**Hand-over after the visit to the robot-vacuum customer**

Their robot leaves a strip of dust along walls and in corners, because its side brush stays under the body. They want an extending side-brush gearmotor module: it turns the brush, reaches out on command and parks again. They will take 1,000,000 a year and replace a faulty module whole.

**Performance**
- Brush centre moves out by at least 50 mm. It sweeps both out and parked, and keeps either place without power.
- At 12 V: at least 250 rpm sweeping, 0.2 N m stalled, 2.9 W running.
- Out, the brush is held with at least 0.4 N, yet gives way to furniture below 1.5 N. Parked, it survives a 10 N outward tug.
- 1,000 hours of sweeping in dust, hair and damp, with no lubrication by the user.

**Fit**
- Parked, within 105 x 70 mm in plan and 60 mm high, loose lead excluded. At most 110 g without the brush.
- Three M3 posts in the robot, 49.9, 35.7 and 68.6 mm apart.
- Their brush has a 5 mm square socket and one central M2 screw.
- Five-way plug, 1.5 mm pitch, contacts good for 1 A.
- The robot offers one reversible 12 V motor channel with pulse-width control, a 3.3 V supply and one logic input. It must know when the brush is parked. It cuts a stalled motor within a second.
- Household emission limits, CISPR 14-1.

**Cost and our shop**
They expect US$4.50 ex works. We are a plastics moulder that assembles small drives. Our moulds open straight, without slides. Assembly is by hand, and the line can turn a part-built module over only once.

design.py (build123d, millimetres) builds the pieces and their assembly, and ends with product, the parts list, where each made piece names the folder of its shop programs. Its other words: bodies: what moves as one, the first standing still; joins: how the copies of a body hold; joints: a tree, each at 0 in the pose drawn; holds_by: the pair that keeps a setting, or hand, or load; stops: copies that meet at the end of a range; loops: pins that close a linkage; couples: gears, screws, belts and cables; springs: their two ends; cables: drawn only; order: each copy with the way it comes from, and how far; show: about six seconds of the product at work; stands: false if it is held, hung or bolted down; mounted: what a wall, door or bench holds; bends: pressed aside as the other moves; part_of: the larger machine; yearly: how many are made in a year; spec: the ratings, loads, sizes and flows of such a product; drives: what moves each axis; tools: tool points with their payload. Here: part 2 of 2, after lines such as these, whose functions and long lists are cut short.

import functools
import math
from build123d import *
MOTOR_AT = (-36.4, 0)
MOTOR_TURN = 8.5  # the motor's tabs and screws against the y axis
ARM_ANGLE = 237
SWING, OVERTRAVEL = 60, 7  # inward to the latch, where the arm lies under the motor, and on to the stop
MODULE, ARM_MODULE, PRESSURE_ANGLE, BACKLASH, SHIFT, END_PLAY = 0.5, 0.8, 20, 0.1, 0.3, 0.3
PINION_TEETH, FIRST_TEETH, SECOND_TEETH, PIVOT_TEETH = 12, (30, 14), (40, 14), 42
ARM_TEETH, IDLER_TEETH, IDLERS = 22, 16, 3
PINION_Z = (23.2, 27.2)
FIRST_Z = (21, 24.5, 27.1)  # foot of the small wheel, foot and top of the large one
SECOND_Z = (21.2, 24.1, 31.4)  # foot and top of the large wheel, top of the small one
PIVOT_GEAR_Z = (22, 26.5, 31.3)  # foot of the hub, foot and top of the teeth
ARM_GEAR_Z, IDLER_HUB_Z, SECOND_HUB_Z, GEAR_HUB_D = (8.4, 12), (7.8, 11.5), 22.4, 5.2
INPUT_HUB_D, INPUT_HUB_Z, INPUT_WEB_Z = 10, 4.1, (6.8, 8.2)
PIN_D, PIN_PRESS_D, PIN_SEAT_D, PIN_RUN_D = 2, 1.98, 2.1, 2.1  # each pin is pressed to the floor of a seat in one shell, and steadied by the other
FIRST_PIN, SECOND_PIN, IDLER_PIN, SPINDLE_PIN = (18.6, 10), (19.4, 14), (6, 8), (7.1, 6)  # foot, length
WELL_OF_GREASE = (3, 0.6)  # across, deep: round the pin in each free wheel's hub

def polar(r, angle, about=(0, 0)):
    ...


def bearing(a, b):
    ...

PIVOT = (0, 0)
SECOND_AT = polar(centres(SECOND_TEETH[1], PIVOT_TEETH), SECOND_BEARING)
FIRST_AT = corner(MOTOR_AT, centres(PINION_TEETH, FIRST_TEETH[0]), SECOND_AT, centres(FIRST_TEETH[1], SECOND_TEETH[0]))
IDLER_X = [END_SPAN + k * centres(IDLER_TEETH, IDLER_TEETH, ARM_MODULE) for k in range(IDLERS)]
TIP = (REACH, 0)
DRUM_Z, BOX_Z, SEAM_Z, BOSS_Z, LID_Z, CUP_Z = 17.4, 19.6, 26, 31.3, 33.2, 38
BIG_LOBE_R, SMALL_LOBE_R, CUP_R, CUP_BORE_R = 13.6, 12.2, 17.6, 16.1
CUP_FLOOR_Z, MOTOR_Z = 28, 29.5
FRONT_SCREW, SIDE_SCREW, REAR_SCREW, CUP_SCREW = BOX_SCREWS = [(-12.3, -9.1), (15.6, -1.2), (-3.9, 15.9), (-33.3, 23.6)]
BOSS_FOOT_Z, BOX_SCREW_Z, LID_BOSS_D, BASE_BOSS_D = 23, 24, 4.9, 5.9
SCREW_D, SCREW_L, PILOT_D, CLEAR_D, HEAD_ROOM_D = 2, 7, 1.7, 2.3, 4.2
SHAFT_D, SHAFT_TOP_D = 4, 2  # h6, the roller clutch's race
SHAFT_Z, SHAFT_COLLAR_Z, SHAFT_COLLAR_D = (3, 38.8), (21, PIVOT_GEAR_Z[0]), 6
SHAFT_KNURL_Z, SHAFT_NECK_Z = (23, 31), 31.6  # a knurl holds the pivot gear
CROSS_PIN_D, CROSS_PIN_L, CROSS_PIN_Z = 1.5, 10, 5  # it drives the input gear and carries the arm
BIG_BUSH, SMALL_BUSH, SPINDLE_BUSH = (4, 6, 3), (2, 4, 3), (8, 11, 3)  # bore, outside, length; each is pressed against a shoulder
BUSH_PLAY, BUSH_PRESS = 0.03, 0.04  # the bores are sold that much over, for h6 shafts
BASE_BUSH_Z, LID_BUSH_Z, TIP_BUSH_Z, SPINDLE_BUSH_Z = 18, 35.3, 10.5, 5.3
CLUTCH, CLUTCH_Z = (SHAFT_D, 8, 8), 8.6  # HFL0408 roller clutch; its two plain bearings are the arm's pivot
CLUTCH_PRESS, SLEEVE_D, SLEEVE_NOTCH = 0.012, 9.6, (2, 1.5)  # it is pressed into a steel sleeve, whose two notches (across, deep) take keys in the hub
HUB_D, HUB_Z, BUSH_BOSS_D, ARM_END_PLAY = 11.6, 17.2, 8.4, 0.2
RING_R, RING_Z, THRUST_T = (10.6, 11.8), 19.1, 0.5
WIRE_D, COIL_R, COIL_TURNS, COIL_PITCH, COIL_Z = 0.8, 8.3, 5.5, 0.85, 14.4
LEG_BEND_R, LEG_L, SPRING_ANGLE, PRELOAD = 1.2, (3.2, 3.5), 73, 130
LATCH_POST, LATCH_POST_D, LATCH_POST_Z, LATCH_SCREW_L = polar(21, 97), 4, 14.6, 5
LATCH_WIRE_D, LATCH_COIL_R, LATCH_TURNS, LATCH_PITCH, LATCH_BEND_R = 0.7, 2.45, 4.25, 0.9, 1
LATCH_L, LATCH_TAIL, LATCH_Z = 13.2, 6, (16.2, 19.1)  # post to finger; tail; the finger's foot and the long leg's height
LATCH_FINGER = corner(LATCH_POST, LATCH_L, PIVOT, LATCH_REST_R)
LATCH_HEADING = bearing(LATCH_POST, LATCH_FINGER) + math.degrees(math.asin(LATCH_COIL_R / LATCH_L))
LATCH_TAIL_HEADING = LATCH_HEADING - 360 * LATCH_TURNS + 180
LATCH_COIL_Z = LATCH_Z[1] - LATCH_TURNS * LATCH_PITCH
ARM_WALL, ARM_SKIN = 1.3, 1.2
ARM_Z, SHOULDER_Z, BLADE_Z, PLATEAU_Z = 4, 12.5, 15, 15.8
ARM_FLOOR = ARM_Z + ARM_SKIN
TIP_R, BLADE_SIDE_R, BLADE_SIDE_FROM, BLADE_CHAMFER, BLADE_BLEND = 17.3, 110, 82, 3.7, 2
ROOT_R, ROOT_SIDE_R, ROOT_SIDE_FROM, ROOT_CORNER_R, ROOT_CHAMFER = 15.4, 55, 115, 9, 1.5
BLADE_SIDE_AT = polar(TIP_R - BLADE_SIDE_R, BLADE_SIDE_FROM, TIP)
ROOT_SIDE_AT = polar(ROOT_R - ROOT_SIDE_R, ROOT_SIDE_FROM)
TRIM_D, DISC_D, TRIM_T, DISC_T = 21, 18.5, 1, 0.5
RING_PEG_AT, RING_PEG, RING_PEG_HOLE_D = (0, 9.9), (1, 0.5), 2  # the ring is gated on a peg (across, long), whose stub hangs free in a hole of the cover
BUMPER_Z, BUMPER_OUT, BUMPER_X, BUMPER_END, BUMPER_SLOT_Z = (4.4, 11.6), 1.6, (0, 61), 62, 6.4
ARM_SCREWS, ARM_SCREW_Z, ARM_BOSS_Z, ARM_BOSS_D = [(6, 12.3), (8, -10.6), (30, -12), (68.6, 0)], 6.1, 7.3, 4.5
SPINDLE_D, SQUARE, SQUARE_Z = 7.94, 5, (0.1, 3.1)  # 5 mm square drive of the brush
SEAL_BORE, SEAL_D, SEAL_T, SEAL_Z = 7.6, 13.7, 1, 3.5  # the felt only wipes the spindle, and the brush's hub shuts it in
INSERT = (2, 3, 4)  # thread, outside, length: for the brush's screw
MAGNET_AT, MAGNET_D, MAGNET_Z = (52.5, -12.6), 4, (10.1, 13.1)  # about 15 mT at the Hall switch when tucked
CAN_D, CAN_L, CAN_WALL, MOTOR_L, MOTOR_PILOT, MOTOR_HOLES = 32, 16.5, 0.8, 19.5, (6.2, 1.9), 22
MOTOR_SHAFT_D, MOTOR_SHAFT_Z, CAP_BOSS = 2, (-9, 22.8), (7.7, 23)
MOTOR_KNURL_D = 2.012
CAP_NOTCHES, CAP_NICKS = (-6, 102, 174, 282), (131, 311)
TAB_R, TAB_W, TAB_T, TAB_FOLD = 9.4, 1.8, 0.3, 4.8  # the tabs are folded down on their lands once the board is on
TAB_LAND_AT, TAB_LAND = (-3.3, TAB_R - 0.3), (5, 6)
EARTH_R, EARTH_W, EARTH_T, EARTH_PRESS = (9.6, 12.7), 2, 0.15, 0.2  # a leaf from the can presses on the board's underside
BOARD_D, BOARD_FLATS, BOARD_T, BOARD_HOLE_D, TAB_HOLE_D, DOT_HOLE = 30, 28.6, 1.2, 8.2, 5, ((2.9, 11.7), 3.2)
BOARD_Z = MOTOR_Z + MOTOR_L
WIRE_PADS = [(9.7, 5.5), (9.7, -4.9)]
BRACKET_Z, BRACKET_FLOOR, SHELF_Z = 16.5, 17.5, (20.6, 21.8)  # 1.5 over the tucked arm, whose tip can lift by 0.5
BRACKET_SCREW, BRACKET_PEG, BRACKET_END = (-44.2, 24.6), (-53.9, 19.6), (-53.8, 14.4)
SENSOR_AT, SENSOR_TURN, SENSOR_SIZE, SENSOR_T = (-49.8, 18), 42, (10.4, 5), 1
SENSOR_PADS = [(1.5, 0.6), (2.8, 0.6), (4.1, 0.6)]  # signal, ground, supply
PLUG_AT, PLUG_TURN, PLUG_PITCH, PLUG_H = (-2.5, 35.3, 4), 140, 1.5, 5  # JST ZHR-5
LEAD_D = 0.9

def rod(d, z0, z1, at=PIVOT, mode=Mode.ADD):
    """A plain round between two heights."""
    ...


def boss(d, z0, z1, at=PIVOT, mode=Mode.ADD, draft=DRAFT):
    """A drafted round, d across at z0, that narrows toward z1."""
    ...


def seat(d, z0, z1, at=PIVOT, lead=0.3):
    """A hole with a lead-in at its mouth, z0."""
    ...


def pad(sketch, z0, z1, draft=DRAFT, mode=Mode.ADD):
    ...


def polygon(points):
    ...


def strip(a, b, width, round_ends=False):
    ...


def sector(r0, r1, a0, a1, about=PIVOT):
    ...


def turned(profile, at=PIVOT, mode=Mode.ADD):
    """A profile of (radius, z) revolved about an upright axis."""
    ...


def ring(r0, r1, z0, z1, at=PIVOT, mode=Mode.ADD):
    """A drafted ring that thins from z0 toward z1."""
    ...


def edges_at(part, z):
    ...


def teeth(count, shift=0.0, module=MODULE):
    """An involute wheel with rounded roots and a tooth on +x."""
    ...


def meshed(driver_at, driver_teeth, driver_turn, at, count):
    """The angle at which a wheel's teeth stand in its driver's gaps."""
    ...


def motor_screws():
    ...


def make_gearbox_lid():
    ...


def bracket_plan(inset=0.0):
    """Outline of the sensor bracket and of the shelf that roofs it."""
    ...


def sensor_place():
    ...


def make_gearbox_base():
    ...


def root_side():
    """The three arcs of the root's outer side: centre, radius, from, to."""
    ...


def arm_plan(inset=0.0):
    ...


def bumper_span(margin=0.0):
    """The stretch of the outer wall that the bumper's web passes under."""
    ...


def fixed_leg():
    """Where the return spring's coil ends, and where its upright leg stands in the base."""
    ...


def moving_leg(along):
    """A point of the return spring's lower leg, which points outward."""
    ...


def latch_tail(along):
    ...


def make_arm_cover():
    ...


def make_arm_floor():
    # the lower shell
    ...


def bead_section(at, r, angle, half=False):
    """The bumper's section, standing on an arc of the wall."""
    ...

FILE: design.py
@functools.cache
def make_bumper():
    side, bend, front = root_side()
    start = bearing(ROOT_SIDE_AT, (BUMPER_X[0] - 0.6, ROOT_R + 0.9))
    runs = [(*side[:3], start), bend, (*front[:2], 42, front[3]), (BLADE_SIDE_AT, BLADE_SIDE_R, BLADE_SIDE_FROM, 101.5), (TIP, TIP_R, BUMPER_END, BLADE_SIDE_FROM)]
    with BuildPart() as grip:  # web under the wall and lip behind it
        pad(arm_plan(-0.3), ARM_FLOOR, BUMPER_SLOT_Z, 0)
        pad(arm_plan(ARM_WALL + 0.1), BUMPER_SLOT_Z, BUMPER_SLOT_Z + 1.6, 0)
        pad(arm_plan(ARM_WALL + 1.1), ARM_FLOOR, BUMPER_SLOT_Z + 1.6, 0, Mode.SUBTRACT)
        pad(bumper_span(0.15), 0, BLADE_Z, 0, Mode.INTERSECT)
    with BuildPart() as bumper:
        for at, r, a0, a1 in runs:
            revolve(bead_section(at, r, a0)[0], Axis((*at, 0), (0, 0, 1)), a1 - a0)
        for at, r, angle, way in ((*side[:2], start, -1), (TIP, TIP_R, BUMPER_END, 1)):
            section, plane = bead_section(at, r, angle, half=True)
            revolve(section, Axis(plane.origin, plane.x_dir * way), 180)
        pad(arm_plan(-0.02), 0, BLADE_Z, 0, Mode.SUBTRACT)
        add(grip.part)
    return bumper.part


def washer(bore, outside, thick):
    with BuildPart() as part:
        with BuildSketch():
            Circle(outside / 2)
            Circle(bore / 2, mode=Mode.SUBTRACT)
        extrude(amount=thick)
    return part.part


def bush(size):
    bore, outside, length = size
    return washer(bore + BUSH_PLAY, outside, length)


def make_trim_ring():
    with BuildPart() as trim:
        add(washer(DISC_D + 0.1, TRIM_D, TRIM_T))
        boss(RING_PEG[0], 0, -RING_PEG[1], RING_PEG_AT, draft=5)
    return trim.part


def make_trim_disc():
    with BuildPart() as disc:
        rod(DISC_D, 0, DISC_T)
    return disc.part


# ---- Gears, shaft and springs
def running_bore(z0, z1):
    """A wheel's bore, with its well of grease at z0."""
    seat(PIN_RUN_D, z1, z0)
    rod(WELL_OF_GREASE[0], z0, z0 + math.copysign(WELL_OF_GREASE[1], z1 - z0), mode=Mode.SUBTRACT)


def make_pinion():
    with BuildPart() as pinion:
        pad(teeth(PINION_TEETH, SHIFT), *PINION_Z, 0)
        seat(MOTOR_SHAFT_D, PINION_Z[1], PINION_Z[0], lead=0.2)
    return pinion.part


def make_first_gear():
    foot, step, top = FIRST_Z
    with BuildPart() as gear:
        pad(teeth(FIRST_TEETH[1], SHIFT), foot, step, 0)
        pad(teeth(FIRST_TEETH[0], -SHIFT), step, top, 0)
        ring(GEAR_HUB_D / 2, 5.3, top, top - 1.2, mode=Mode.SUBTRACT)
        running_bore(top, foot)
    return gear.part


def make_second_gear():
    foot, step, top = SECOND_Z
    with BuildPart() as gear:
        pad(teeth(SECOND_TEETH[0], -SHIFT), foot, step, 0)
        pad(teeth(SECOND_TEETH[1], SHIFT), step, top, 0)
        boss(8.5, step, PIVOT_GEAR_Z[1] - END_PLAY - 0.1)
        ring(4, 7.9, foot, foot + 1.5, mode=Mode.SUBTRACT)
        boss(GEAR_HUB_D, foot, SECOND_HUB_Z, mode=Mode.SUBTRACT)
        running_bore(top, SECOND_HUB_Z)
    return gear.part


def make_pivot_gear():
    hub, foot, top = PIVOT_GEAR_Z
    with BuildPart() as gear:
        pad(teeth(PIVOT_TEETH, -SHIFT), foot, top, 0)
        ring(3.6, 8.3, top, top - 1.6, mode=Mode.SUBTRACT)
        ring(3.6, 8.3, foot, foot + 1.6, mode=Mode.SUBTRACT)
        boss(6.6, foot, hub)
        rod(6.6, top, SHAFT_NECK_Z)
        seat(SHAFT_D - BUSH_PRESS, hub, SHAFT_NECK_Z)
    return gear.part


def make_input_gear():
    """A cup round the arm's hub; the cross pin lies in the slot of its own hub."""
    (foot, web), top, thrust = INPUT_WEB_Z, ARM_GEAR_Z[1], CLUTCH_Z - ARM_END_PLAY
    with BuildPart() as gear:
        pad(teeth(ARM_TEETH, module=ARM_MODULE), foot, top, 0)
        boss(HUB_D + 0.8, top, web, mode=Mode.SUBTRACT)
        boss(CLUTCH[1] - 0.4, web, thrust)
        boss(INPUT_HUB_D, foot, INPUT_HUB_Z)
        pad(strip((-INPUT_HUB_D, 0), (INPUT_HUB_D, 0), CROSS_PIN_D + 0.15), INPUT_HUB_Z, CROSS_PIN_Z + CROSS_PIN_D / 2 + 0.05, mode=Mode.SUBTRACT)
        seat(SHAFT_D + 0.1, thrust, INPUT_HUB_Z)
    return gear.part


def make_idler():
    (foot, top), (hub_foot, hub_top) = ARM_GEAR_Z, IDLER_HUB_Z
    with BuildPart() as gear:
        pad(teeth(IDLER_TEETH, module=ARM_MODULE), foot, top, 0)
        boss(7.6, top, top - 1.1, mode=Mode.SUBTRACT)
        boss(7.6, foot, foot + 1.1, mode=Mode.SUBTRACT)
        boss(GEAR_HUB_D, top - 1.1, hub_top)
        boss(GEAR_HUB_D, foot + 1.1, hub_foot)
        running_bore(hub_foot, hub_top)
    return gear.part


def make_output_gear():
    foot, top = ARM_GEAR_Z
    shoulder = TIP_BUSH_Z - END_PLAY
    with BuildPart() as gear:
        pad(teeth(ARM_TEETH, module=ARM_MODULE), foot, top, 0)
        boss(11.6, top, foot + 1.5, mode=Mode.SUBTRACT)
        boss(GEAR_HUB_D, foot + 1.5, shoulder)
        rod(SPINDLE_D, foot, SQUARE_Z[1])
        chamfer(edges_at(gear, SQUARE_Z[1]), 0.3)
        with BuildSketch() as square:
            RectangleRounded(SQUARE, SQUARE, 0.6)
        pad(square.sketch, SQUARE_Z[1], SQUARE_Z[0])
        chamfer(edges_at(gear, SQUARE_Z[0]), 0.3)
        rod(INSERT[1], SQUARE_Z[0], SQUARE_Z[0] + INSERT[2], mode=Mode.SUBTRACT)
        boss(INSERT[0], SQUARE_Z[0] + INSERT[2], SPINDLE_PIN[0] - 0.9, mode=Mode.SUBTRACT)
        seat(PIN_PRESS_D, shoulder, SPINDLE_PIN[0], lead=0.2)
    return gear.part


def shaft_profile():
    """(radius, z) of the pivot shaft from foot to top."""
    r, top, collar = SHAFT_D / 2, SHAFT_TOP_D / 2, SHAFT_COLLAR_D / 2
    (z0, z1), (c0, c1) = SHAFT_Z, SHAFT_COLLAR_Z
    return [(0, z0), (r - 0.3, z0), (r, z0 + 0.6), (r, c0), (collar - 0.2, c0), (collar, c0 + 0.2), (collar, c1 - 0.2), (collar - 0.2, c1),
            (r, c1), (r, SHAFT_NECK_Z), (top, SHAFT_NECK_Z + 2), (top, z1 - 0.3), (top - 0.3, z1), (0, z1)]


def make_pivot_shaft():
    with BuildPart() as shaft:
        turned(shaft_profile())
        with Locations((0, 0, CROSS_PIN_Z)):
            Cylinder(CROSS_PIN_D / 2, 2 * SHAFT_D, rotation=(0, 90, 0), mode=Mode.SUBTRACT)
    return shaft.part


def make_clutch_sleeve():
    """The roller clutch's stiff seat, notched at its upper end for the hub's keys."""
    length = CLUTCH[2]
    with BuildPart() as sleeve:
        rod(SLEEVE_D, 0, length)
        seat(CLUTCH[1] - CLUTCH_PRESS, 0, length, lead=0.2)
        pad(strip((0, -SLEEVE_D), (0, SLEEVE_D), SLEEVE_NOTCH[0]), length, length - SLEEVE_NOTCH[1], 0, Mode.SUBTRACT)
    return sleeve.part


def make_hair_seal():
    return washer(SEAL_BORE, SEAL_D, SEAL_T)


def swept_wire(path, d):
    with BuildSketch(Plane(origin=path @ 0, z_dir=path % 0)) as section:
        Circle(d / 2)
    sweep(section.sketch, path=path)


def make_return_spring():
    top_z = COIL_Z + COIL_TURNS * COIL_PITCH
    coil = Helix(COIL_PITCH, COIL_TURNS * COIL_PITCH, COIL_R).moved(Location((0, 0, COIL_Z), (0, 0, SPRING_ANGLE)))
    with BuildPart() as spring:
        with BuildLine() as path:
            add(coil)
            low = TangentArc(coil @ 0, (*moving_leg(0), COIL_Z), tangent=-(coil % 0))
            Line(low @ 1, low @ 1 + (low % 1) * LEG_L[0])
            top = TangentArc(coil @ 1, (*fixed_leg()[1], top_z + LEG_BEND_R), tangent=coil % 1)
            Line(top @ 1, top @ 1 + (top % 1) * LEG_L[1])
        swept_wire(path.wire(), WIRE_D)
    return spring.part


def make_latch_spring():
    """A tail, a coil and a long leg that ends in the finger."""
    foot, leg_z = LATCH_Z
    coil = Helix(LATCH_PITCH, leg_z - LATCH_COIL_Z, LATCH_COIL_R).moved(Location((*LATCH_POST, LATCH_COIL_Z), (0, 0, LATCH_TAIL_HEADING + 90)))
    ahead, astern = (Vector(*polar(1, way)) for way in (LATCH_HEADING, LATCH_TAIL_HEADING))
    with BuildPart() as latch:
        with BuildLine() as path:
            add(coil)
            tail = Spline(coil @ 0, coil @ 0 + astern, tangents=(-(coil % 0), astern))
            Line(tail @ 1, (*latch_tail(LATCH_TAIL), LATCH_COIL_Z))
            leg = Spline(coil @ 1, coil @ 1 + ahead, tangents=(coil % 1, ahead))
            reach = Line(leg @ 1, Vector(*LATCH_FINGER, leg_z) - ahead * LATCH_BEND_R)
            bend = TangentArc(reach @ 1, (*LATCH_FINGER, leg_z - LATCH_BEND_R), tangent=ahead)
            Line(bend @ 1, (*LATCH_FINGER, foot))
        swept_wire(path.wire(), LATCH_WIRE_D)
    return latch.part


# ---- Boards and sensor bracket
@functools.cache
def filter_board_plan():
    with BuildSketch() as plan:
        Circle(BOARD_D / 2)
        Rectangle(BOARD_D + 1, BOARD_FLATS, mode=Mode.INTERSECT)
        Circle(BOARD_HOLE_D / 2, mode=Mode.SUBTRACT)
        with Locations((0, TAB_R), (0, -TAB_R)):
            Circle(TAB_HOLE_D / 2, mode=Mode.SUBTRACT)
        with Locations(DOT_HOLE[0]):
            Circle(DOT_HOLE[1] / 2, mode=Mode.SUBTRACT)
    return plan.sketch


def tab_land_plan():
    """The copper under a folded tab: it wraps round the hole, 0.55 from its edge."""
    with BuildSketch() as plan:
        with Locations(TAB_LAND_AT):
            RectangleRounded(*TAB_LAND, 1)
        with Locations((0, TAB_R)):
            Circle(TAB_HOLE_D / 2 + 0.55, mode=Mode.SUBTRACT)
    return plan.sketch


def make_filter_board():
    with BuildPart() as board:
        extrude(filter_board_plan(), BOARD_T)
    return board.part


def sensor_board_plan(play=0.0):
    with BuildSketch() as plan:
        RectangleRounded(SENSOR_SIZE[0] + 2 * play, SENSOR_SIZE[1] + 2 * play, 1 + play)
    return plan.sketch


def make_sensor_board():
    with BuildPart() as board:
        extrude(sensor_board_plan(), SENSOR_T)
    return board.part


@functools.cache
def make_sensor_bracket():
    top = SHELF_Z[0]
    with BuildPart() as bracket:
        pad(bracket_plan(), top, BRACKET_Z)
        boss(2 * CUP_R + 0.2, BRACKET_Z, top + 0.1, MOTOR_AT, Mode.SUBTRACT)
        pad(sensor_place() * sensor_board_plan(0.15), top, BRACKET_FLOOR, mode=Mode.SUBTRACT)
        x = SENSOR_PADS[1][0]
        pad(sensor_place() * strip((x, 0), (x, 8), 4), top, BRACKET_FLOOR + SENSOR_T, mode=Mode.SUBTRACT)
        boss(1.3, top, SHELF_Z[1] - 0.1, BRACKET_PEG, draft=3)
        boss(HEAD_ROOM_D, BRACKET_Z, top - 2, BRACKET_SCREW, Mode.SUBTRACT)
        rod(CLEAR_D, top - 2, top, BRACKET_SCREW, Mode.SUBTRACT)
    return bracket.part


# ---- Bought: the motor
def make_motor_can():
    r, nose = CAN_D / 2, MOTOR_PILOT[0] / 2
    with BuildPart() as can:
        turned([(1.3, -MOTOR_PILOT[1]), (nose - 0.3, -MOTOR_PILOT[1]), (nose, 0.3 - MOTOR_PILOT[1]), (nose, 0), (r - 0.6, 0), (r, 0.6), (r, CAN_L),
                (r - CAN_WALL, CAN_L), (r - CAN_WALL, CAN_WALL), (2.5, CAN_WALL), (2.5, -1.2), (1.3, -1.2)])
        for y in (-MOTOR_HOLES / 2, MOTOR_HOLES / 2):
            rod(3.8, 0, 2.6, (0, y))
            rod(2.5, 0, 2.6, (0, y), Mode.SUBTRACT)
        for way in CAP_NOTCHES:
            pad(strip(polar(r - 1.2, way), polar(r - 0.1, way), 1.4), CAN_L - 0.01, CAN_L + 0.5, 0)
    return can.part


def make_motor_magnet():
    return washer(24.6, CAN_D - 2 * CAN_WALL, 9.5)


def make_motor_cap():
    r = CAN_D / 2
    with BuildPart() as cap:
        turned([(1.1, CAP_BOSS[1]), (CAP_BOSS[0] / 2 - 0.3, CAP_BOSS[1]), (CAP_BOSS[0] / 2, CAP_BOSS[1] - 0.3), (CAP_BOSS[0] / 2, MOTOR_L), (r - 1.6, MOTOR_L), (r - 0.2, MOTOR_L - 0.6),
                (r, MOTOR_L - 0.9), (r, CAN_L), (r - CAN_WALL, CAN_L), (r - CAN_WALL, CAN_L - 1.5), (r - 3, CAN_L - 1.5), (r - 3, MOTOR_L - 1.2), (2.5, MOTOR_L - 1.2), (2.5, 21.5), (1.1, 21.5)])
        for way in CAP_NOTCHES:
            pad(strip(polar(r - 1.4, way), polar(r + 1, way), 3), CAN_L - 0.02, MOTOR_L, 0, Mode.SUBTRACT)
        for way in CAP_NICKS:
            pad(strip(polar(r - 0.8, way), polar(r + 1, way), 0.9), CAN_L, MOTOR_L, 0, Mode.SUBTRACT)
        for y in (-TAB_R, TAB_R):
            rod(TAB_HOLE_D - 0.6, MOTOR_L, MOTOR_L + 0.9, (0, y))
            pad(strip((0, y - TAB_W / 2), (0, y + TAB_W / 2), TAB_T), MOTOR_L - 2, MOTOR_L + 1, 0, Mode.SUBTRACT)
        pad(strip((0.6 - EARTH_R[0], 0), (-EARTH_R[1] - 0.3, 0), EARTH_W + 0.1), MOTOR_L - 2, MOTOR_L, 0, Mode.SUBTRACT)
    return cap.part


def make_motor_bush():
    return washer(MOTOR_SHAFT_D + 0.04, 5, 2)


def tab_fold_plan(width=TAB_W):
    return strip((TAB_T / 2, TAB_R), (-TAB_FOLD, TAB_R), width)


def make_motor_brush():
    """Solder tab, leaf and carbon."""
    land_z = MOTOR_L + BOARD_T
    with BuildPart() as brush:
        pad(strip((0, TAB_R - TAB_W / 2), (0, TAB_R + TAB_W / 2), TAB_T), 15, land_z, 0)
        pad(tab_fold_plan(), land_z, land_z + TAB_T, 0)
        fillet(edges_at(brush, land_z + TAB_T).sort_by(Axis.X)[-1], TAB_T - 0.02)
        pad(strip((0, TAB_R - 0.7), (4.4, -0.8), 0.2), 15, 17, 0)
        pad(strip((2.02, 0), (4.2, 0), 1.6), 15, 17, 0)
    return brush.part


def make_motor_earth_leaf():
    """From the can's wall, under the cap's spigot and up through the cap; free, it stands above the cap."""
    wall, (tip, riser), t = CAN_D / 2 - CAN_WALL, EARTH_R, EARTH_T
    spigot, knee, top = CAN_L - 1.5, MOTOR_L - 0.9, MOTOR_L + EARTH_PRESS
    outside = [(wall, spigot - 1.5), (wall, spigot), (riser + t, spigot), (riser + t, knee), (tip + 0.8, top), (tip, top)]
    inside = [(tip, top - t), (tip + 0.8, top - t), (riser, knee - t / 2), (riser, spigot - t), (wall - t, spigot - t), (wall - t, spigot - 1.5)]
    with BuildPart() as leaf:
        with BuildSketch(Plane.XZ) as section:
            add(polygon([(-r, z) for r, z in outside + inside]))
        extrude(section.sketch, EARTH_W / 2, both=True)
        rod(2 * wall, 0, top, mode=Mode.INTERSECT)
    return leaf.part


def make_motor_rotor():
    with BuildPart() as rotor:
        rod(MOTOR_SHAFT_D, *MOTOR_SHAFT_Z)
        chamfer(rotor.edges().filter_by(GeomType.CIRCLE), 0.25)
        rod(MOTOR_KNURL_D, PINION_Z[0] - MOTOR_Z, PINION_Z[1] - MOTOR_Z)
        rod(7, 5.5, 10.5)
        for way in (0, 120, 240):
            pad(strip(polar(2, way), polar(11, way), 3), 5.5, 10.5, 0)
            pad(sector(10.4, 11.9, way - 50, way + 50), 5.5, 10.5, 0)
    return rotor.part


def make_motor_coil():
    with BuildPart() as coil:
        with BuildSketch(Plane.YZ.offset(4.2)):
            with Locations((0, 8)):
                RectangleRounded(8, 10, 2.5)
                Rectangle(3, 5, mode=Mode.SUBTRACT)
        extrude(amount=5.2)
    return coil.part


def make_motor_commutator():
    with BuildPart() as commutator:
        turned([(1, 13.3), (4, 13.3), (4, 14.1), (2, 14.1), (2, 18), (1, 18)])
    return commutator.part


# ---- Bought: solder, plug and standard parts
def make_tab_solder():
    with BuildPart() as lump:
        with BuildSketch():
            with Locations(TAB_LAND_AT):
                RectangleRounded(*TAB_LAND, 1.3)
        extrude(amount=1.3)
        fillet(edges_at(lump, 1.3), 1.2)
        rod(TAB_HOLE_D + 0.4, 0, 2, (0, TAB_R), Mode.SUBTRACT)
        pad(strip((-1.4, TAB_R), (TAB_LAND_AT[0], TAB_R), TAB_W, True), TAB_T, 0.9, 20)
        pad(tab_fold_plan(), 0, TAB_T, 0, Mode.SUBTRACT)
    return lump.part


def make_wire_solder():
    with BuildPart() as lump:
        with BuildSketch():
            SlotOverall(4, 2.6)
        extrude(amount=1.1, taper=10)
        fillet(edges_at(lump, 1.1), 0.9)
    return lump.part


def plug_ways():
    return [PLUG_PITCH * (k - 2) for k in range(5)]


def make_plug():
    width = 6 * PLUG_PITCH
    with BuildPart() as plug:
        pad(strip((-width / 2, 0), (width / 2, 0), 2.4), 0, PLUG_H, 0)
        chamfer(edges_at(plug, 0), 0.3)
        pad(strip((-width / 2 - 0.6, 0.3), (width / 2 + 0.6, 0.3), 3.2), PLUG_H - 0.8, PLUG_H, 0)
        for x in (-width / 2 + 0.4, width / 2 - 0.4):
            pad(strip((x, 1), (x, 1.8), 0.6), 1, PLUG_H - 0.5, 0)
        for x in plug_ways():
            pad(strip((x, -0.65), (x, 0.65), 1.1), PLUG_H, 1, 0, Mode.SUBTRACT)
            rod(0.6, 0, 1, (x, 0), Mode.SUBTRACT)
            pad(strip((x, -1.3), (x, -0.6), 0.4), 0, 2.4, 0, Mode.SUBTRACT)
    return plug.part


def cross_recess(top, width, depth):
    for way in (0, 90):
        pad(strip(polar(-width / 2, way), polar(width / 2, way), 0.5), top, top - depth, 0, Mode.SUBTRACT)


def make_screw():
    with BuildPart() as screw:
        turned([(0, -SCREW_L), (0.2, -SCREW_L), (SCREW_D / 2, 1.6 - SCREW_L), (SCREW_D / 2, 0), (1.9, 0), (1.9, 0.96), (1.3, 1.66), (0, 1.66)])
        cross_recess(1.66, 2, 0.9)
    return screw.part


def make_latch_screw():
    with BuildPart() as screw:
        turned([(0, -LATCH_SCREW_L), (0.6, -LATCH_SCREW_L), (SCREW_D / 2, 0.6 - LATCH_SCREW_L), (SCREW_D / 2, 0), (2.9, 0), (2.9, 0.5), (1.9, 0.5), (1.9, 1), (1.3, 1.7), (0, 1.7)])
        cross_recess(1.7, 2, 0.9)
    return screw.part


def make_motor_screw():
    with BuildPart() as screw:
        turned([(0, -4), (0.95, -4), (1.25, -3.7), (1.25, 0), (2.5, 0), (2.5, 0.94), (1.45, 2.1), (0, 2.1)])
        cross_recess(2.1, 2.6, 1.2)
    return screw.part


def make_pin(length):
    with BuildPart() as pin:
        rod(PIN_D, 0, length)
        chamfer(pin.edges().filter_by(GeomType.CIRCLE), 0.2)
    return pin.part


def make_cross_pin():
    """A slotted spring pin, as it sits."""
    with BuildPart() as pin:
        rod(CROSS_PIN_D + 0.04, -CROSS_PIN_L / 2, CROSS_PIN_L / 2)
        chamfer(pin.edges().filter_by(GeomType.CIRCLE), 0.15)
        rod(CROSS_PIN_D - 0.6, -CROSS_PIN_L / 2, CROSS_PIN_L / 2, mode=Mode.SUBTRACT)
        pad(strip((0, 0), (CROSS_PIN_D, 0), 0.15), -CROSS_PIN_L / 2, CROSS_PIN_L / 2, 0, Mode.SUBTRACT)
    return pin.part


def make_gear_grease():
    return washer(PIN_RUN_D, *WELL_OF_GREASE)


def make_insert():
    with BuildPart() as insert:
        rod(INSERT[1], 0, -INSERT[2])
        rod(INSERT[0], 0, -INSERT[2], mode=Mode.SUBTRACT)
    return insert.part


def make_magnet():
    with BuildPart() as magnet:
        rod(MAGNET_D, 0, MAGNET_Z[1] - MAGNET_Z[0])
        chamfer(magnet.edges().filter_by(GeomType.CIRCLE), 0.15)
    return magnet.part


# ---- Places
def place(at, z=0, turn=0):
    return Location((*at, z), (0, 0, turn))


def upward(at, z):
    """A screw that is driven from below."""
    return Location((*at, z), (180, 0, 0))


ARM = place(PIVOT, 0, ARM_ANGLE)
MOTOR = place(MOTOR_AT, MOTOR_Z, MOTOR_TURN)
BOARD_TOP = place(MOTOR_AT, BOARD_Z + BOARD_T, MOTOR_TURN)
PLUG = Location(PLUG_AT, (0, 0, PLUG_TURN))
FIRST_TURN = meshed(MOTOR_AT, PINION_TEETH, 0, FIRST_AT, FIRST_TEETH[0])
SECOND_TURN = meshed(FIRST_AT, FIRST_TEETH[1], FIRST_TURN, SECOND_AT, SECOND_TEETH[0])
SHAFT_TURN = meshed(SECOND_AT, SECOND_TEETH[1], SECOND_TURN, PIVOT, PIVOT_TEETH)
IDLER_TURNS = [meshed(PIVOT, ARM_TEETH, 0, (IDLER_X[0], 0), IDLER_TEETH)]
for before, x in zip(IDLER_X, IDLER_X[1:]):
    IDLER_TURNS.append(meshed((before, 0), IDLER_TEETH, IDLER_TURNS[-1], (x, 0), IDLER_TEETH))
OUTPUT_TURN = meshed((IDLER_X[-1], 0), IDLER_TEETH, IDLER_TURNS[-1], TIP, ARM_TEETH)

if __name__ == "__main__":
    screw, idler, idler_pin, small_bush, grease = make_screw(), make_idler(), make_pin(IDLER_PIN[1]), bush(SMALL_BUSH), make_gear_grease()
    motor_screw, motor_bush, motor_brush, motor_coil = make_motor_screw(), make_motor_bush(), make_motor_brush(), make_motor_coil()
    tab_solder, wire_solder = make_tab_solder(), make_wire_solder()
    assembly = Compound(children=[
        Location() * make_gearbox_base(),  # Gearbox base-1
        Location() * make_gearbox_lid(),  # Gearbox lid-1
        MOTOR * make_motor_can(),  # Motor can-1
        MOTOR * Pos(0, 0, 3.2) * make_motor_magnet(),  # Motor magnet-1
        MOTOR * make_motor_cap(),  # Motor cap-1
        *[MOTOR * Pos(0, 0, z) * motor_bush for z in (-1.2, MOTOR_L)],  # Motor bush
        *[MOTOR * Rot(0, 0, turn) * motor_brush for turn in (0, 180)],  # Motor brush
        MOTOR * make_motor_earth_leaf(),  # Motor earth leaf-1
        MOTOR * make_motor_rotor(),  # Motor rotor-1
        *[MOTOR * Rot(0, 0, turn) * motor_coil for turn in (0, 120, 240)],  # Motor coil
        MOTOR * make_motor_commutator(),  # Motor commutator-1
        *[upward(at, CUP_FLOOR_Z) * motor_screw for at in motor_screws()],  # Motor screw
        place(MOTOR_AT, BOARD_Z, MOTOR_TURN) * make_filter_board(),  # Filter board-1
        *[BOARD_TOP * Rot(0, 0, turn) * tab_solder for turn in (0, 180)],  # Tab solder
        *[BOARD_TOP * place(at) * wire_solder for at in WIRE_PADS],  # Wire solder
        place(MOTOR_AT) * make_pinion(),  # Pinion-1
        place(FIRST_AT, 0, FIRST_TURN) * make_first_gear(),  # First gear-1
        place(FIRST_AT, FIRST_PIN[0]) * make_pin(FIRST_PIN[1]),  # First pin-1
        place(SECOND_AT, 0, SECOND_TURN) * make_second_gear(),  # Second gear-1
        place(SECOND_AT, SECOND_PIN[0]) * make_pin(SECOND_PIN[1]),  # Second pin-1
        place(PIVOT, 0, SHAFT_TURN) * make_pivot_gear(),  # Pivot gear-1
        ARM * make_pivot_shaft(),  # Pivot shaft-1

        place(PIVOT, BASE_BUSH_Z) * bush(BIG_BUSH),  # Pivot bush-1
        place(PIVOT, CLUTCH_Z) * bush(CLUTCH),  # Roller clutch-1
        ARM * place(PIVOT, CLUTCH_Z) * make_clutch_sleeve(),  # Clutch sleeve-1
        place(PIVOT, RING_Z) * washer(21, 24, THRUST_T),  # Thrust washer-1
        Location() * make_return_spring(),  # Return spring-1
        Location() * make_latch_spring(),  # Latch spring-1
        upward(LATCH_POST, LATCH_POST_Z) * make_latch_screw(),  # Latch screw-1
        ARM * make_arm_cover(),  # Arm cover-1
        ARM * make_arm_floor(),  # Arm floor-1
        ARM * make_bumper(),  # Bumper-1
        ARM * place(TIP, BLADE_Z - TRIM_T) * make_trim_ring(),  # Trim ring-1
        ARM * place(TIP, BLADE_Z - DISC_T) * make_trim_disc(),  # Trim disc-1
        ARM * make_input_gear(),  # Input gear-1
        ARM * Location((0, 0, CROSS_PIN_Z), (0, 90, 0)) * make_cross_pin(),  # Cross pin-1
        *[ARM * place((x, 0), 0, turn) * idler for x, turn in zip(IDLER_X, IDLER_TURNS)],  # Idler
        *[place(at, top - WELL_OF_GREASE[1]) * grease for at, top in ((FIRST_AT, FIRST_Z[2]), (SECOND_AT, SECOND_Z[2]))],  # Gear grease
        *[ARM * place((x, 0), IDLER_HUB_Z[0]) * grease for x in IDLER_X],  # Gear grease
        *[ARM * place((x, 0), IDLER_PIN[0]) * idler_pin for x in IDLER_X],  # Idler pin
        ARM * place(TIP, 0, OUTPUT_TURN) * make_output_gear(),  # Output gear-1
        ARM * upward(TIP, SQUARE_Z[0]) * make_insert(),  # Brush insert-1
        ARM * place(TIP, SPINDLE_PIN[0]) * make_pin(SPINDLE_PIN[1]),  # Spindle pin-1
        ARM * place(TIP, SPINDLE_BUSH_Z) * bush(SPINDLE_BUSH),  # Spindle bush-1
        *[at * small_bush for at in (place(PIVOT, LID_BUSH_Z), ARM * place(TIP, TIP_BUSH_Z))],  # Small bush
        ARM * place(TIP, SEAL_Z) * make_hair_seal(),  # Hair seal-1
        ARM * place(MAGNET_AT, MAGNET_Z[0]) * make_magnet(),  # Magnet-1
        Location() * make_sensor_bracket(),  # Sensor bracket-1
        place(SENSOR_AT, BRACKET_FLOOR, SENSOR_TURN) * make_sensor_board(),  # Sensor board-1
        *[upward(at, BOX_SCREW_Z) * screw for at in BOX_SCREWS],  # Screw
        upward(BRACKET_SCREW, SHELF_Z[0] - 2) * screw,  # Screw-5
        *[ARM * upward(at, ARM_SCREW_Z) * screw for at in ARM_SCREWS],  # Screw
        PLUG * make_plug(),  # Plug-1
    ])


# ---- Harness
def on(location, *point):
    return [round(v, 2) for v in (location * Pos(*point)).position]


def lead(colour, points):
    """A wire through points, heading at each from the one before to the one after."""
    ways = [(Vector(points[min(k + 1, len(points) - 1)]) - Vector(points[max(k - 1, 0)])).normalized() for k in range(len(points))]
    return {"d": LEAD_D, "finish": colour + " plastic", "through": [["frame", list(p), [round(v, 3) for v in w]] for p, w in zip(points, ways)]}


def into_plug(way):
    return [on(PLUG, plug_ways()[way], 0, PLUG_H + z) for z in (1.5, -0.5)]


def twisted(strand, stations=18, turns=2.5):
    """One of the three sensor wires, laid round their common run."""
    run = Edge.make_spline(SENSOR_RUN)
    points = []
    for k in range(stations + 1):
        along = run % (k / stations)
        side = along.cross(Vector(0, 0, 1)).normalized()
        angle = 2 * math.pi * (turns * k / stations + strand / 3)
        points.append([round(v, 2) for v in run @ (k / stations) + (side * math.cos(angle) + side.cross(along) * math.sin(angle)) * 0.58])
    return points


def from_sensor(k):
    return [on(sensor_place(), SENSOR_PADS[k][0], y, BRACKET_FLOOR + SENSOR_T + LEAD_D / 2) for y in (SENSOR_PADS[k][1], 5)]


def from_board(k):
    return on(BOARD_TOP, WIRE_PADS[k][0] + 1, WIRE_PADS[k][1], 0.9)


SENSOR_RUN = [(-50.8, 29, 19.2), (-47.6, 33.4, 20.3), (-42, 36.4, 22.5), (-35.6, 37.2, 25), (-30.3, 37, 25), (-24.7, 37, 22.6), (-17.9, 37.5, 18), (-11.4, 37.9, 14.6)]
BLACK_RUN = [(-24.8, 0.5, 53.3), (-24.8, 6, 53.8), (-24.4, 11, 50.2), (-24.2, 14.8, 43), (-22.6, 18, 36.1), (-19.3, 20.6, 30.2), (-14.5, 24.8, 24.2), (-7.1, 29, 18.4), (-1.5, 32.2, 14.6)]
RED_RUN = [(-24.6, 8.6, 52.6), (-23, 11.6, 50), (-23, 14.8, 44), (-25.4, 18.4, 37), (-25.4, 20.4, 31.6), (-21.6, 22.2, 28.2), (-15.6, 26, 23.2), (-8.3, 30.2, 17.8), (-2.7, 33.2, 14.4)]

MOTOR_NAME = "brushed DC motor, 500 class, 32 x 19.5, knurled shaft, earth leaf, 12 V, 7200 rpm, 17.5 mN m and 1.46 A stalled"
RATIO = FIRST_TEETH[0] / PINION_TEETH * SECOND_TEETH[0] / FIRST_TEETH[1] * PIVOT_TEETH / SECOND_TEETH[1]
UP, DOWN = [0, 0, 1], [0, 0, -1]
MOTOR_FIXED = ["Motor can-1", "Motor magnet-1", "Motor cap-1", "Motor bush-1", "Motor bush-2", "Motor brush-1", "Motor brush-2", "Motor earth leaf-1"]
MOTOR_TURNING = ["Motor rotor-1", "Motor coil-1", "Motor coil-2", "Motor coil-3", "Motor commutator-1"]
IDLER_NAMES = ["inner idler", "middle idler", "outer idler"]
PUSH = SWING + OVERTRAVEL


def made(folder, material, finish, **more):
    return {"folder": folder, "material": material, "finish": finish, **more}


def motor_part(material, finish, grams, **more):
    return {"bought": MOTOR_NAME, "material": material, "finish": finish, "grams": grams, **more}


def bronze(size, grams):
    return {"bought": "oil-filled sintered bush {} x {} x {}".format(*size), "material": "sintered bronze", "finish": "bronze", "grams": grams}


def hinge(name, parent, at, z, **more):
    return {"name": name, "type": "hinge", "on": parent, "moves": name, "at": on(ARM if parent == "arm" else Location(), *at, z), "axis": UP, **more}


def mesh(follower, driver, follower_teeth, driver_teeth, between):
    return {"follows": follower, "drive": driver, "ratio": -driver_teeth / follower_teeth, "between": between}


def put(copies, way, travel=25, **more):
    return {"put": copies, "from": way, "travel": travel, **more}


product = {
    "name": "Extending side-brush gearmotor module",
    "yearly": 1000000,
    "part_of": "robot vacuum",
    "stands": False,
    "mounted": ["Gearbox base-1"],
    "pieces": {
        "Gearbox base": made("gearbox_base", "PA6-GF30", "#33353c plastic"),
        "Gearbox lid": made("gearbox_lid", "PA6-GF30", "#33353c plastic"),
        "Arm cover": made("arm_cover", "PC-ABS", "#3c4049 plastic"),
        "Arm floor": made("arm_floor", "PC-ABS", "#2a2b30 plastic"),
        "Bumper": made("bumper", "TPU", "#33353c plastic"),
        "Trim ring": made("trim_ring", "ABS", "#d8352a plastic"),
        "Trim disc": made("trim_disc", "aluminium 5052-H32", "brushed aluminium"),
        "Pinion": made("pinion", "brass C360", "brass"),
        "First gear": made("first_gear", "PA6", "#e8dfc0 plastic"),
        "Second gear": made("second_gear", "acetal (POM)", "white plastic"),
        "Pivot gear": made("pivot_gear", "PA6", "#e8dfc0 plastic"),
        "Input gear": made("input_gear", "acetal (POM)", "white plastic"),
        "Idler": made("idler", "PA6", "#e8dfc0 plastic"),
        "Output gear": made("output_gear", "acetal (POM)", "white plastic"),
        "Pivot shaft": made("pivot_shaft", "case-hardening steel 16MnCr5", "steel"),
        "Clutch sleeve": made("clutch_sleeve", "free-cutting steel 11SMn30", "steel"),
        "Hair seal": made("hair_seal", "felt", "grey felt"),
        "Return spring": made("return_spring", "stainless spring steel 301", "stainless steel", flexible=True),
        "Latch spring": made("latch_spring", "stainless spring steel 301", "stainless steel", flexible=True),
        "Filter board": made("filter_board", "FR4", "#1f9a5f plastic"),
        "Sensor board": made("sensor_board", "FR4", "#1f9a5f plastic"),
        "Sensor bracket": made("sensor_bracket", "PC-ABS", "#1c1c1f plastic"),
        "Motor can": motor_part("steel DC01", "zinc steel", 13, threads=[{"male": False, "d": 2.5, "pitch": 0.45, "from": [0, y, 0], "to": [0, y, 2.6]} for y in (-MOTOR_HOLES / 2, MOTOR_HOLES / 2)]),
        "Motor magnet": motor_part("ferrite", "dark grey plastic", 8.5),
        "Motor cap": motor_part("PA6", "#ece7d6 plastic", 2.1),
        "Motor bush": motor_part("sintered bronze", "bronze", 0.2),
        "Motor brush": motor_part("phosphor bronze", "brass", 0.1, set=True),
        "Motor earth leaf": motor_part("phosphor bronze", "brass", 0.03, flexible=True),
        "Motor rotor": motor_part("electrical steel M400-50A", "steel", 7.8),
        "Motor coil": motor_part("copper", "copper", 1.55),
        "Motor commutator": motor_part("copper", "copper", 0.35),
        "Motor screw": {"bought": "ISO7045 M2.5x4"},  # with a locking patch
        "Screw": {"bought": f"TAPPING {SCREW_D}x{SCREW_L}"},
        "First pin": {"bought": f"ISO2338 {PIN_D}x{FIRST_PIN[1]}"},
        "Second pin": {"bought": f"ISO2338 {PIN_D}x{SECOND_PIN[1]}"},
        "Idler pin": {"bought": f"ISO2338 {PIN_D}x{IDLER_PIN[1]}"},
        "Spindle pin": {"bought": f"ISO2338 {PIN_D}x{SPINDLE_PIN[1]}"},
        "Cross pin": {"bought": f"slotted spring pin ISO 8752 {CROSS_PIN_D} x {CROSS_PIN_L}", "material": "spring steel", "finish": "blackened steel", "grams": 0.09},
        "Latch screw": {"bought": f"washer-head screw for plastics {SCREW_D} x {LATCH_SCREW_L}", "material": "cold-heading steel C10C", "finish": "zinc steel", "grams": 0.3,
                        "threads": [{"male": True, "d": SCREW_D, "pitch": -0.9, "from": [0, 0, 0], "to": [0, 0, -LATCH_SCREW_L]}]},
        "Pivot bush": bronze(BIG_BUSH, 0.32),
        "Small bush": bronze(SMALL_BUSH, 0.19),
        "Spindle bush": bronze(SPINDLE_BUSH, 0.9),
        "Roller clutch": {"bought": "drawn-cup roller clutch with plain bearings HFL0408-KF, smooth, 4 x 8 x 8, 0.34 N m", "material": "bearing steel 100Cr6", "finish": "steel", "grams": 1.6},
        "Thrust washer": {"bought": "PTFE shim washer 21 x 24 x 0.5", "material": "PTFE", "finish": "black plastic", "grams": 0.12},
        "Gear grease": {"bought": "PAO gear grease for plastics, NLGI 2", "material": "grease", "finish": "#e6d9a8 plastic", "grams": 0.002},
        "Brush insert": {"bought": "INSERT M2x4"},
        "Magnet": {"bought": "MAGNET 4x3"},
        "Tab solder": {"bought": "solder Sn99Cu1, 0.15 g", "material": "solder", "finish": "chrome", "grams": 0.15},
        "Wire solder": {"bought": "solder Sn99Cu1, 0.06 g", "material": "solder", "finish": "chrome", "grams": 0.06},
        "Plug": {"bought": "JST ZHR-5 keyed plug with five crimp contacts, 50 V", "material": "PA6", "finish": "#ece2cf plastic", "grams": 0.2},
    },
    "bodies": {
        "frame": ["Gearbox base-1"],
        "arm": ["Arm cover-1", "Arm floor-1", "Bumper-1", "Trim ring-1", "Trim disc-1", "Roller clutch-1", "Clutch sleeve-1", "Small bush-2", "Spindle bush-1", "Idler pin-1", "Idler pin-2", "Idler pin-3",
                "Hair seal-1", "Magnet-1", "Screw-6", "Screw-7", "Screw-8", "Screw-9"],
        "rotor": [*MOTOR_TURNING, "Pinion-1"],
        "first gear": ["First gear-1", "Gear grease-1"],
        "second gear": ["Second gear-1", "Gear grease-2"],
        "shaft": ["Pivot shaft-1", "Pivot gear-1", "Cross pin-1"],
        "input gear": ["Input gear-1"],
        **{name: [f"Idler-{k}", f"Gear grease-{k + 2}"] for k, name in enumerate(IDLER_NAMES, 1)},
        "brush": ["Output gear-1", "Brush insert-1", "Spindle pin-1"],
    },
    "joins": [
        ["Pinion-1", "Motor rotor-1", "press"], ["Pivot gear-1", "Pivot shaft-1", "press"], ["Output gear-1", "Brush insert-1", "overmould"],
        ["Cross pin-1", "Pivot shaft-1", "press"], ["Spindle pin-1", "Output gear-1", "press"], ["Small bush-1", "Gearbox lid-1", "press"], ["Spindle bush-1", "Arm floor-1", "press"],
        *[[part, "Gearbox base-1", "press"] for part in ("Pivot bush-1", "First pin-1", "Second pin-1")],
        ["Roller clutch-1", "Clutch sleeve-1", "press"], ["Clutch sleeve-1", "Arm cover-1", "glue"],
        *[[part, "Arm cover-1", "press"] for part in ("Small bush-2", "Idler pin-1", "Idler pin-2", "Idler pin-3")],
        ["Trim ring-1", "Arm cover-1", "glue"], ["Trim disc-1", "Arm cover-1", "glue"], ["Magnet-1", "Arm cover-1", "glue"], ["Hair seal-1", "Arm floor-1", "glue"],
        ["Sensor board-1", "Sensor bracket-1", "glue"],
        *[[f"Tab solder-{k}", part, "solder"] for k in (1, 2) for part in ("Filter board-1", f"Motor brush-{k}")],
        *[[f"Wire solder-{k}", "Filter board-1", "solder"] for k in (1, 2)],
    ],
    "joints": [
        {"name": "swing", "type": "hinge", "on": "frame", "moves": "arm", "at": [0, 0, PLATEAU_Z], "axis": UP, "range": [-PUSH, 0], "holds_by": ["Latch spring-1", "Arm cover-1"]},
        hinge("brush", "arm", TIP, ARM_GEAR_Z[0]),
        *[hinge(name, "arm", (x, 0), ARM_GEAR_Z[0]) for name, x in zip(IDLER_NAMES, IDLER_X)],
        hinge("input gear", "arm", PIVOT, ARM_GEAR_Z[0]),
        hinge("shaft", "frame", PIVOT, BOX_Z),
        hinge("second gear", "frame", SECOND_AT, SECOND_Z[1]),
        hinge("first gear", "frame", FIRST_AT, FIRST_Z[1]),
        hinge("rotor", "frame", MOTOR_AT, MOTOR_Z),
    ],
    "stops": [{"joint": "swing", "at": end, "between": ["Arm cover-1", "Gearbox base-1"]} for end in (-PUSH, 0)],
    "loops": [{"between": ["input gear", "shaft"], "at": on(ARM, (SHAFT_D + CROSS_PIN_L) / 4, 0, CROSS_PIN_Z), "axis": UP}],  # the cross pin
    "couples": [
        mesh("inner idler", "input gear", IDLER_TEETH, ARM_TEETH, ["Idler-1", "Input gear-1"]),
        mesh("middle idler", "inner idler", IDLER_TEETH, IDLER_TEETH, ["Idler-2", "Idler-1"]),
        mesh("outer idler", "middle idler", IDLER_TEETH, IDLER_TEETH, ["Idler-3", "Idler-2"]),
        mesh("brush", "outer idler", ARM_TEETH, IDLER_TEETH, ["Output gear-1", "Idler-3"]),
        mesh("second gear", "shaft", SECOND_TEETH[1], PIVOT_TEETH, ["Second gear-1", "Pivot gear-1"]),
        mesh("first gear", "second gear", FIRST_TEETH[1], SECOND_TEETH[0], ["First gear-1", "Second gear-1"]),
        mesh("rotor", "first gear", PINION_TEETH, FIRST_TEETH[0], ["Pinion-1", "First gear-1"]),
    ],
    "springs": [{"copy": "Return spring-1", "from": ["frame", [*fixed_leg()[1], COIL_Z + COIL_TURNS * COIL_PITCH + LEG_BEND_R + LEG_L[1]]], "to": ["arm", [*moving_leg(LEG_L[0]), COIL_Z]]}],
    "bends": [["Latch spring-1", "Arm cover-1"]],  # the cam turns the finger about its coil, 22 degrees out and 7 in: 12 mN m and 360 MPa
    # The one motor works the swing too. Forward (anticlockwise from above) the roller clutch runs free and the brush sweeps at any speed, with the arm in or out.
    # Backward the clutch locks, and a pulse of 0.4 s at 4 V carries the arm to the inner stop: the push takes 60 mN m, and the motor stalls there with 100.
    # Each such push sets or frees the latch. Freed, the arm follows the shaft out under the spring, which holds it there with 0.55 N at the brush and yields to an obstacle.
    # Either place is kept without power, and the Hall switch tells the host which it is.
    "drives": [{"joint": "shaft", "by": ["Motor can-1", "Motor rotor-1"], "rated": 0.044, "peak": 0.307, "speed": round(7200 * 6 / RATIO)}],
    "tools": [{"on": "Output gear-1", "at": on(ARM, *TIP, SQUARE_Z[0]), "payload_kg": 0.01}],
    # Motor rail: 12 V from the host's PWM bridge, 0.24 A running, 1.46 A stalled; plug ways 1 and 2, black and red, to the filter board, its beads and the motor's tabs.
    # Sensor rail: 3.3 V from the host, 2 mA; ways 3 to 5, white signal, black ground and red supply, to the Hall switch that sees the tucked arm's magnet.
    # The host's bridge is the driver. The plug's contacts bear 1 A for good, so it must cut a stall within a second. There is no brake, encoder or stop button.
    # The motor's leads hang free until the fitter lays them in the clip behind the cup. The module is changed as a whole.
    "cables": [
        lead("black", [from_board(1), *BLACK_RUN, *into_plug(0)]),
        lead("#c8231e", [from_board(0), *RED_RUN, *into_plug(1)]),
        *[lead(colour, [*from_sensor(k), *twisted(k), *into_plug(2 + k)]) for k, colour in enumerate(("white", "black", "#c8231e"))],
    ],
    "order": [
        put(["Gearbox base-1"], UP),
        put(["Pivot bush-1", "First pin-1", "Second pin-1"], UP),
        put(["Second gear-1"], UP),  # pins and teeth are greased as each wheel goes in
        put(["First gear-1"], UP),
        put(["Gear grease-1", "Gear grease-2"], UP),
        {"group": "spindle", "steps": [put(["Pivot shaft-1"], UP), put(["Pivot gear-1"], UP)]},
        put(["@spindle"], UP, 35),
        {"group": "head", "steps": [
            put(["Gearbox lid-1"], UP),
            put(["Small bush-1"], DOWN),
            put(MOTOR_FIXED + MOTOR_TURNING, UP),
            put(["Motor screw-1", "Motor screw-2"], DOWN),
            put(["Pinion-1"], DOWN),
            put(["Filter board-1"], UP),
            put(["Tab solder-1", "Tab solder-2", "Wire solder-1", "Wire solder-2"], UP)]},
        put(["@head"], UP),
        put(["Screw-1", "Screw-2", "Screw-3", "Screw-4"], DOWN),
        {"group": "sensor", "steps": [put(["Sensor bracket-1"], UP), put(["Sensor board-1"], UP)]},
        put(["@sensor"], DOWN),
        put(["Screw-5"], DOWN),
        # Upside down from here. The return spring goes on its arbor; its free leg, in full view, is turned by the preload and dropped behind the rest
        put(["Thrust washer-1"], DOWN),
        put(["Return spring-1", "Latch spring-1"], DOWN),
        put(["Latch screw-1"], DOWN),
        {"group": "cover", "steps": [
            put(["Arm cover-1"], UP),
            put(["Clutch sleeve-1"], DOWN),
            put(["Roller clutch-1"], DOWN),  # once the glue has set, so that none gets into the rollers
            put(["Small bush-2", "Magnet-1", "Idler pin-1", "Idler pin-2", "Idler pin-3"], DOWN),
            put(["Trim ring-1"], UP),  # its peg in the hole
            put(["Trim disc-1"], UP),
            put(["Bumper-1"], DOWN)]},
        put(["@cover"], DOWN),  # straight on: the slot's lead-in lifts the spring's leg off its rest
        put(["Input gear-1"], DOWN),
        {"put": ["Cross pin-1"], "path": [[*polar(CROSS_PIN_L, ARM_ANGLE), 0], [0, 0, -20]]},
        put(["Idler-1", "Idler-3"], DOWN),
        put(["Idler-2"], DOWN),
        put(["Gear grease-3", "Gear grease-4", "Gear grease-5"], DOWN),
        {"group": "output", "steps": [put(["Brush insert-1"], UP), put(["Output gear-1"], UP), put(["Spindle pin-1"], UP)]},  # the insert in the mould
        put(["@output"], DOWN),
        {"group": "floor", "steps": [put(["Arm floor-1"], UP), put(["Spindle bush-1"], UP), put(["Hair seal-1"], DOWN)]},
        put(["@floor"], DOWN),
        put(["Screw-6", "Screw-7", "Screw-8", "Screw-9"], DOWN),
        put(["Plug-1"], [0, 1, 0]),
    ],
    "show": [
        {"move": {"shaft": 900, "swing": 0}, "seconds": 1.1},
        {"move": {"shaft": 900 - PUSH, "swing": -PUSH}, "seconds": 0.8},
        {"move": {"shaft": 900 - SWING, "swing": -SWING}, "seconds": 0.2},
        {"move": {"shaft": 2160, "swing": -SWING}, "seconds": 1.5},
        {"move": {"shaft": 2160 - OVERTRAVEL, "swing": -PUSH}, "seconds": 0.3},
        {"move": {"shaft": 2160 + SWING, "swing": 0}, "seconds": 0.7},
        {"move": {"shaft": 3600, "swing": 0}, "seconds": 1.6},
    ],
    "spec": {"grams": 94, "volts": 12, "watts": 2.9},
}
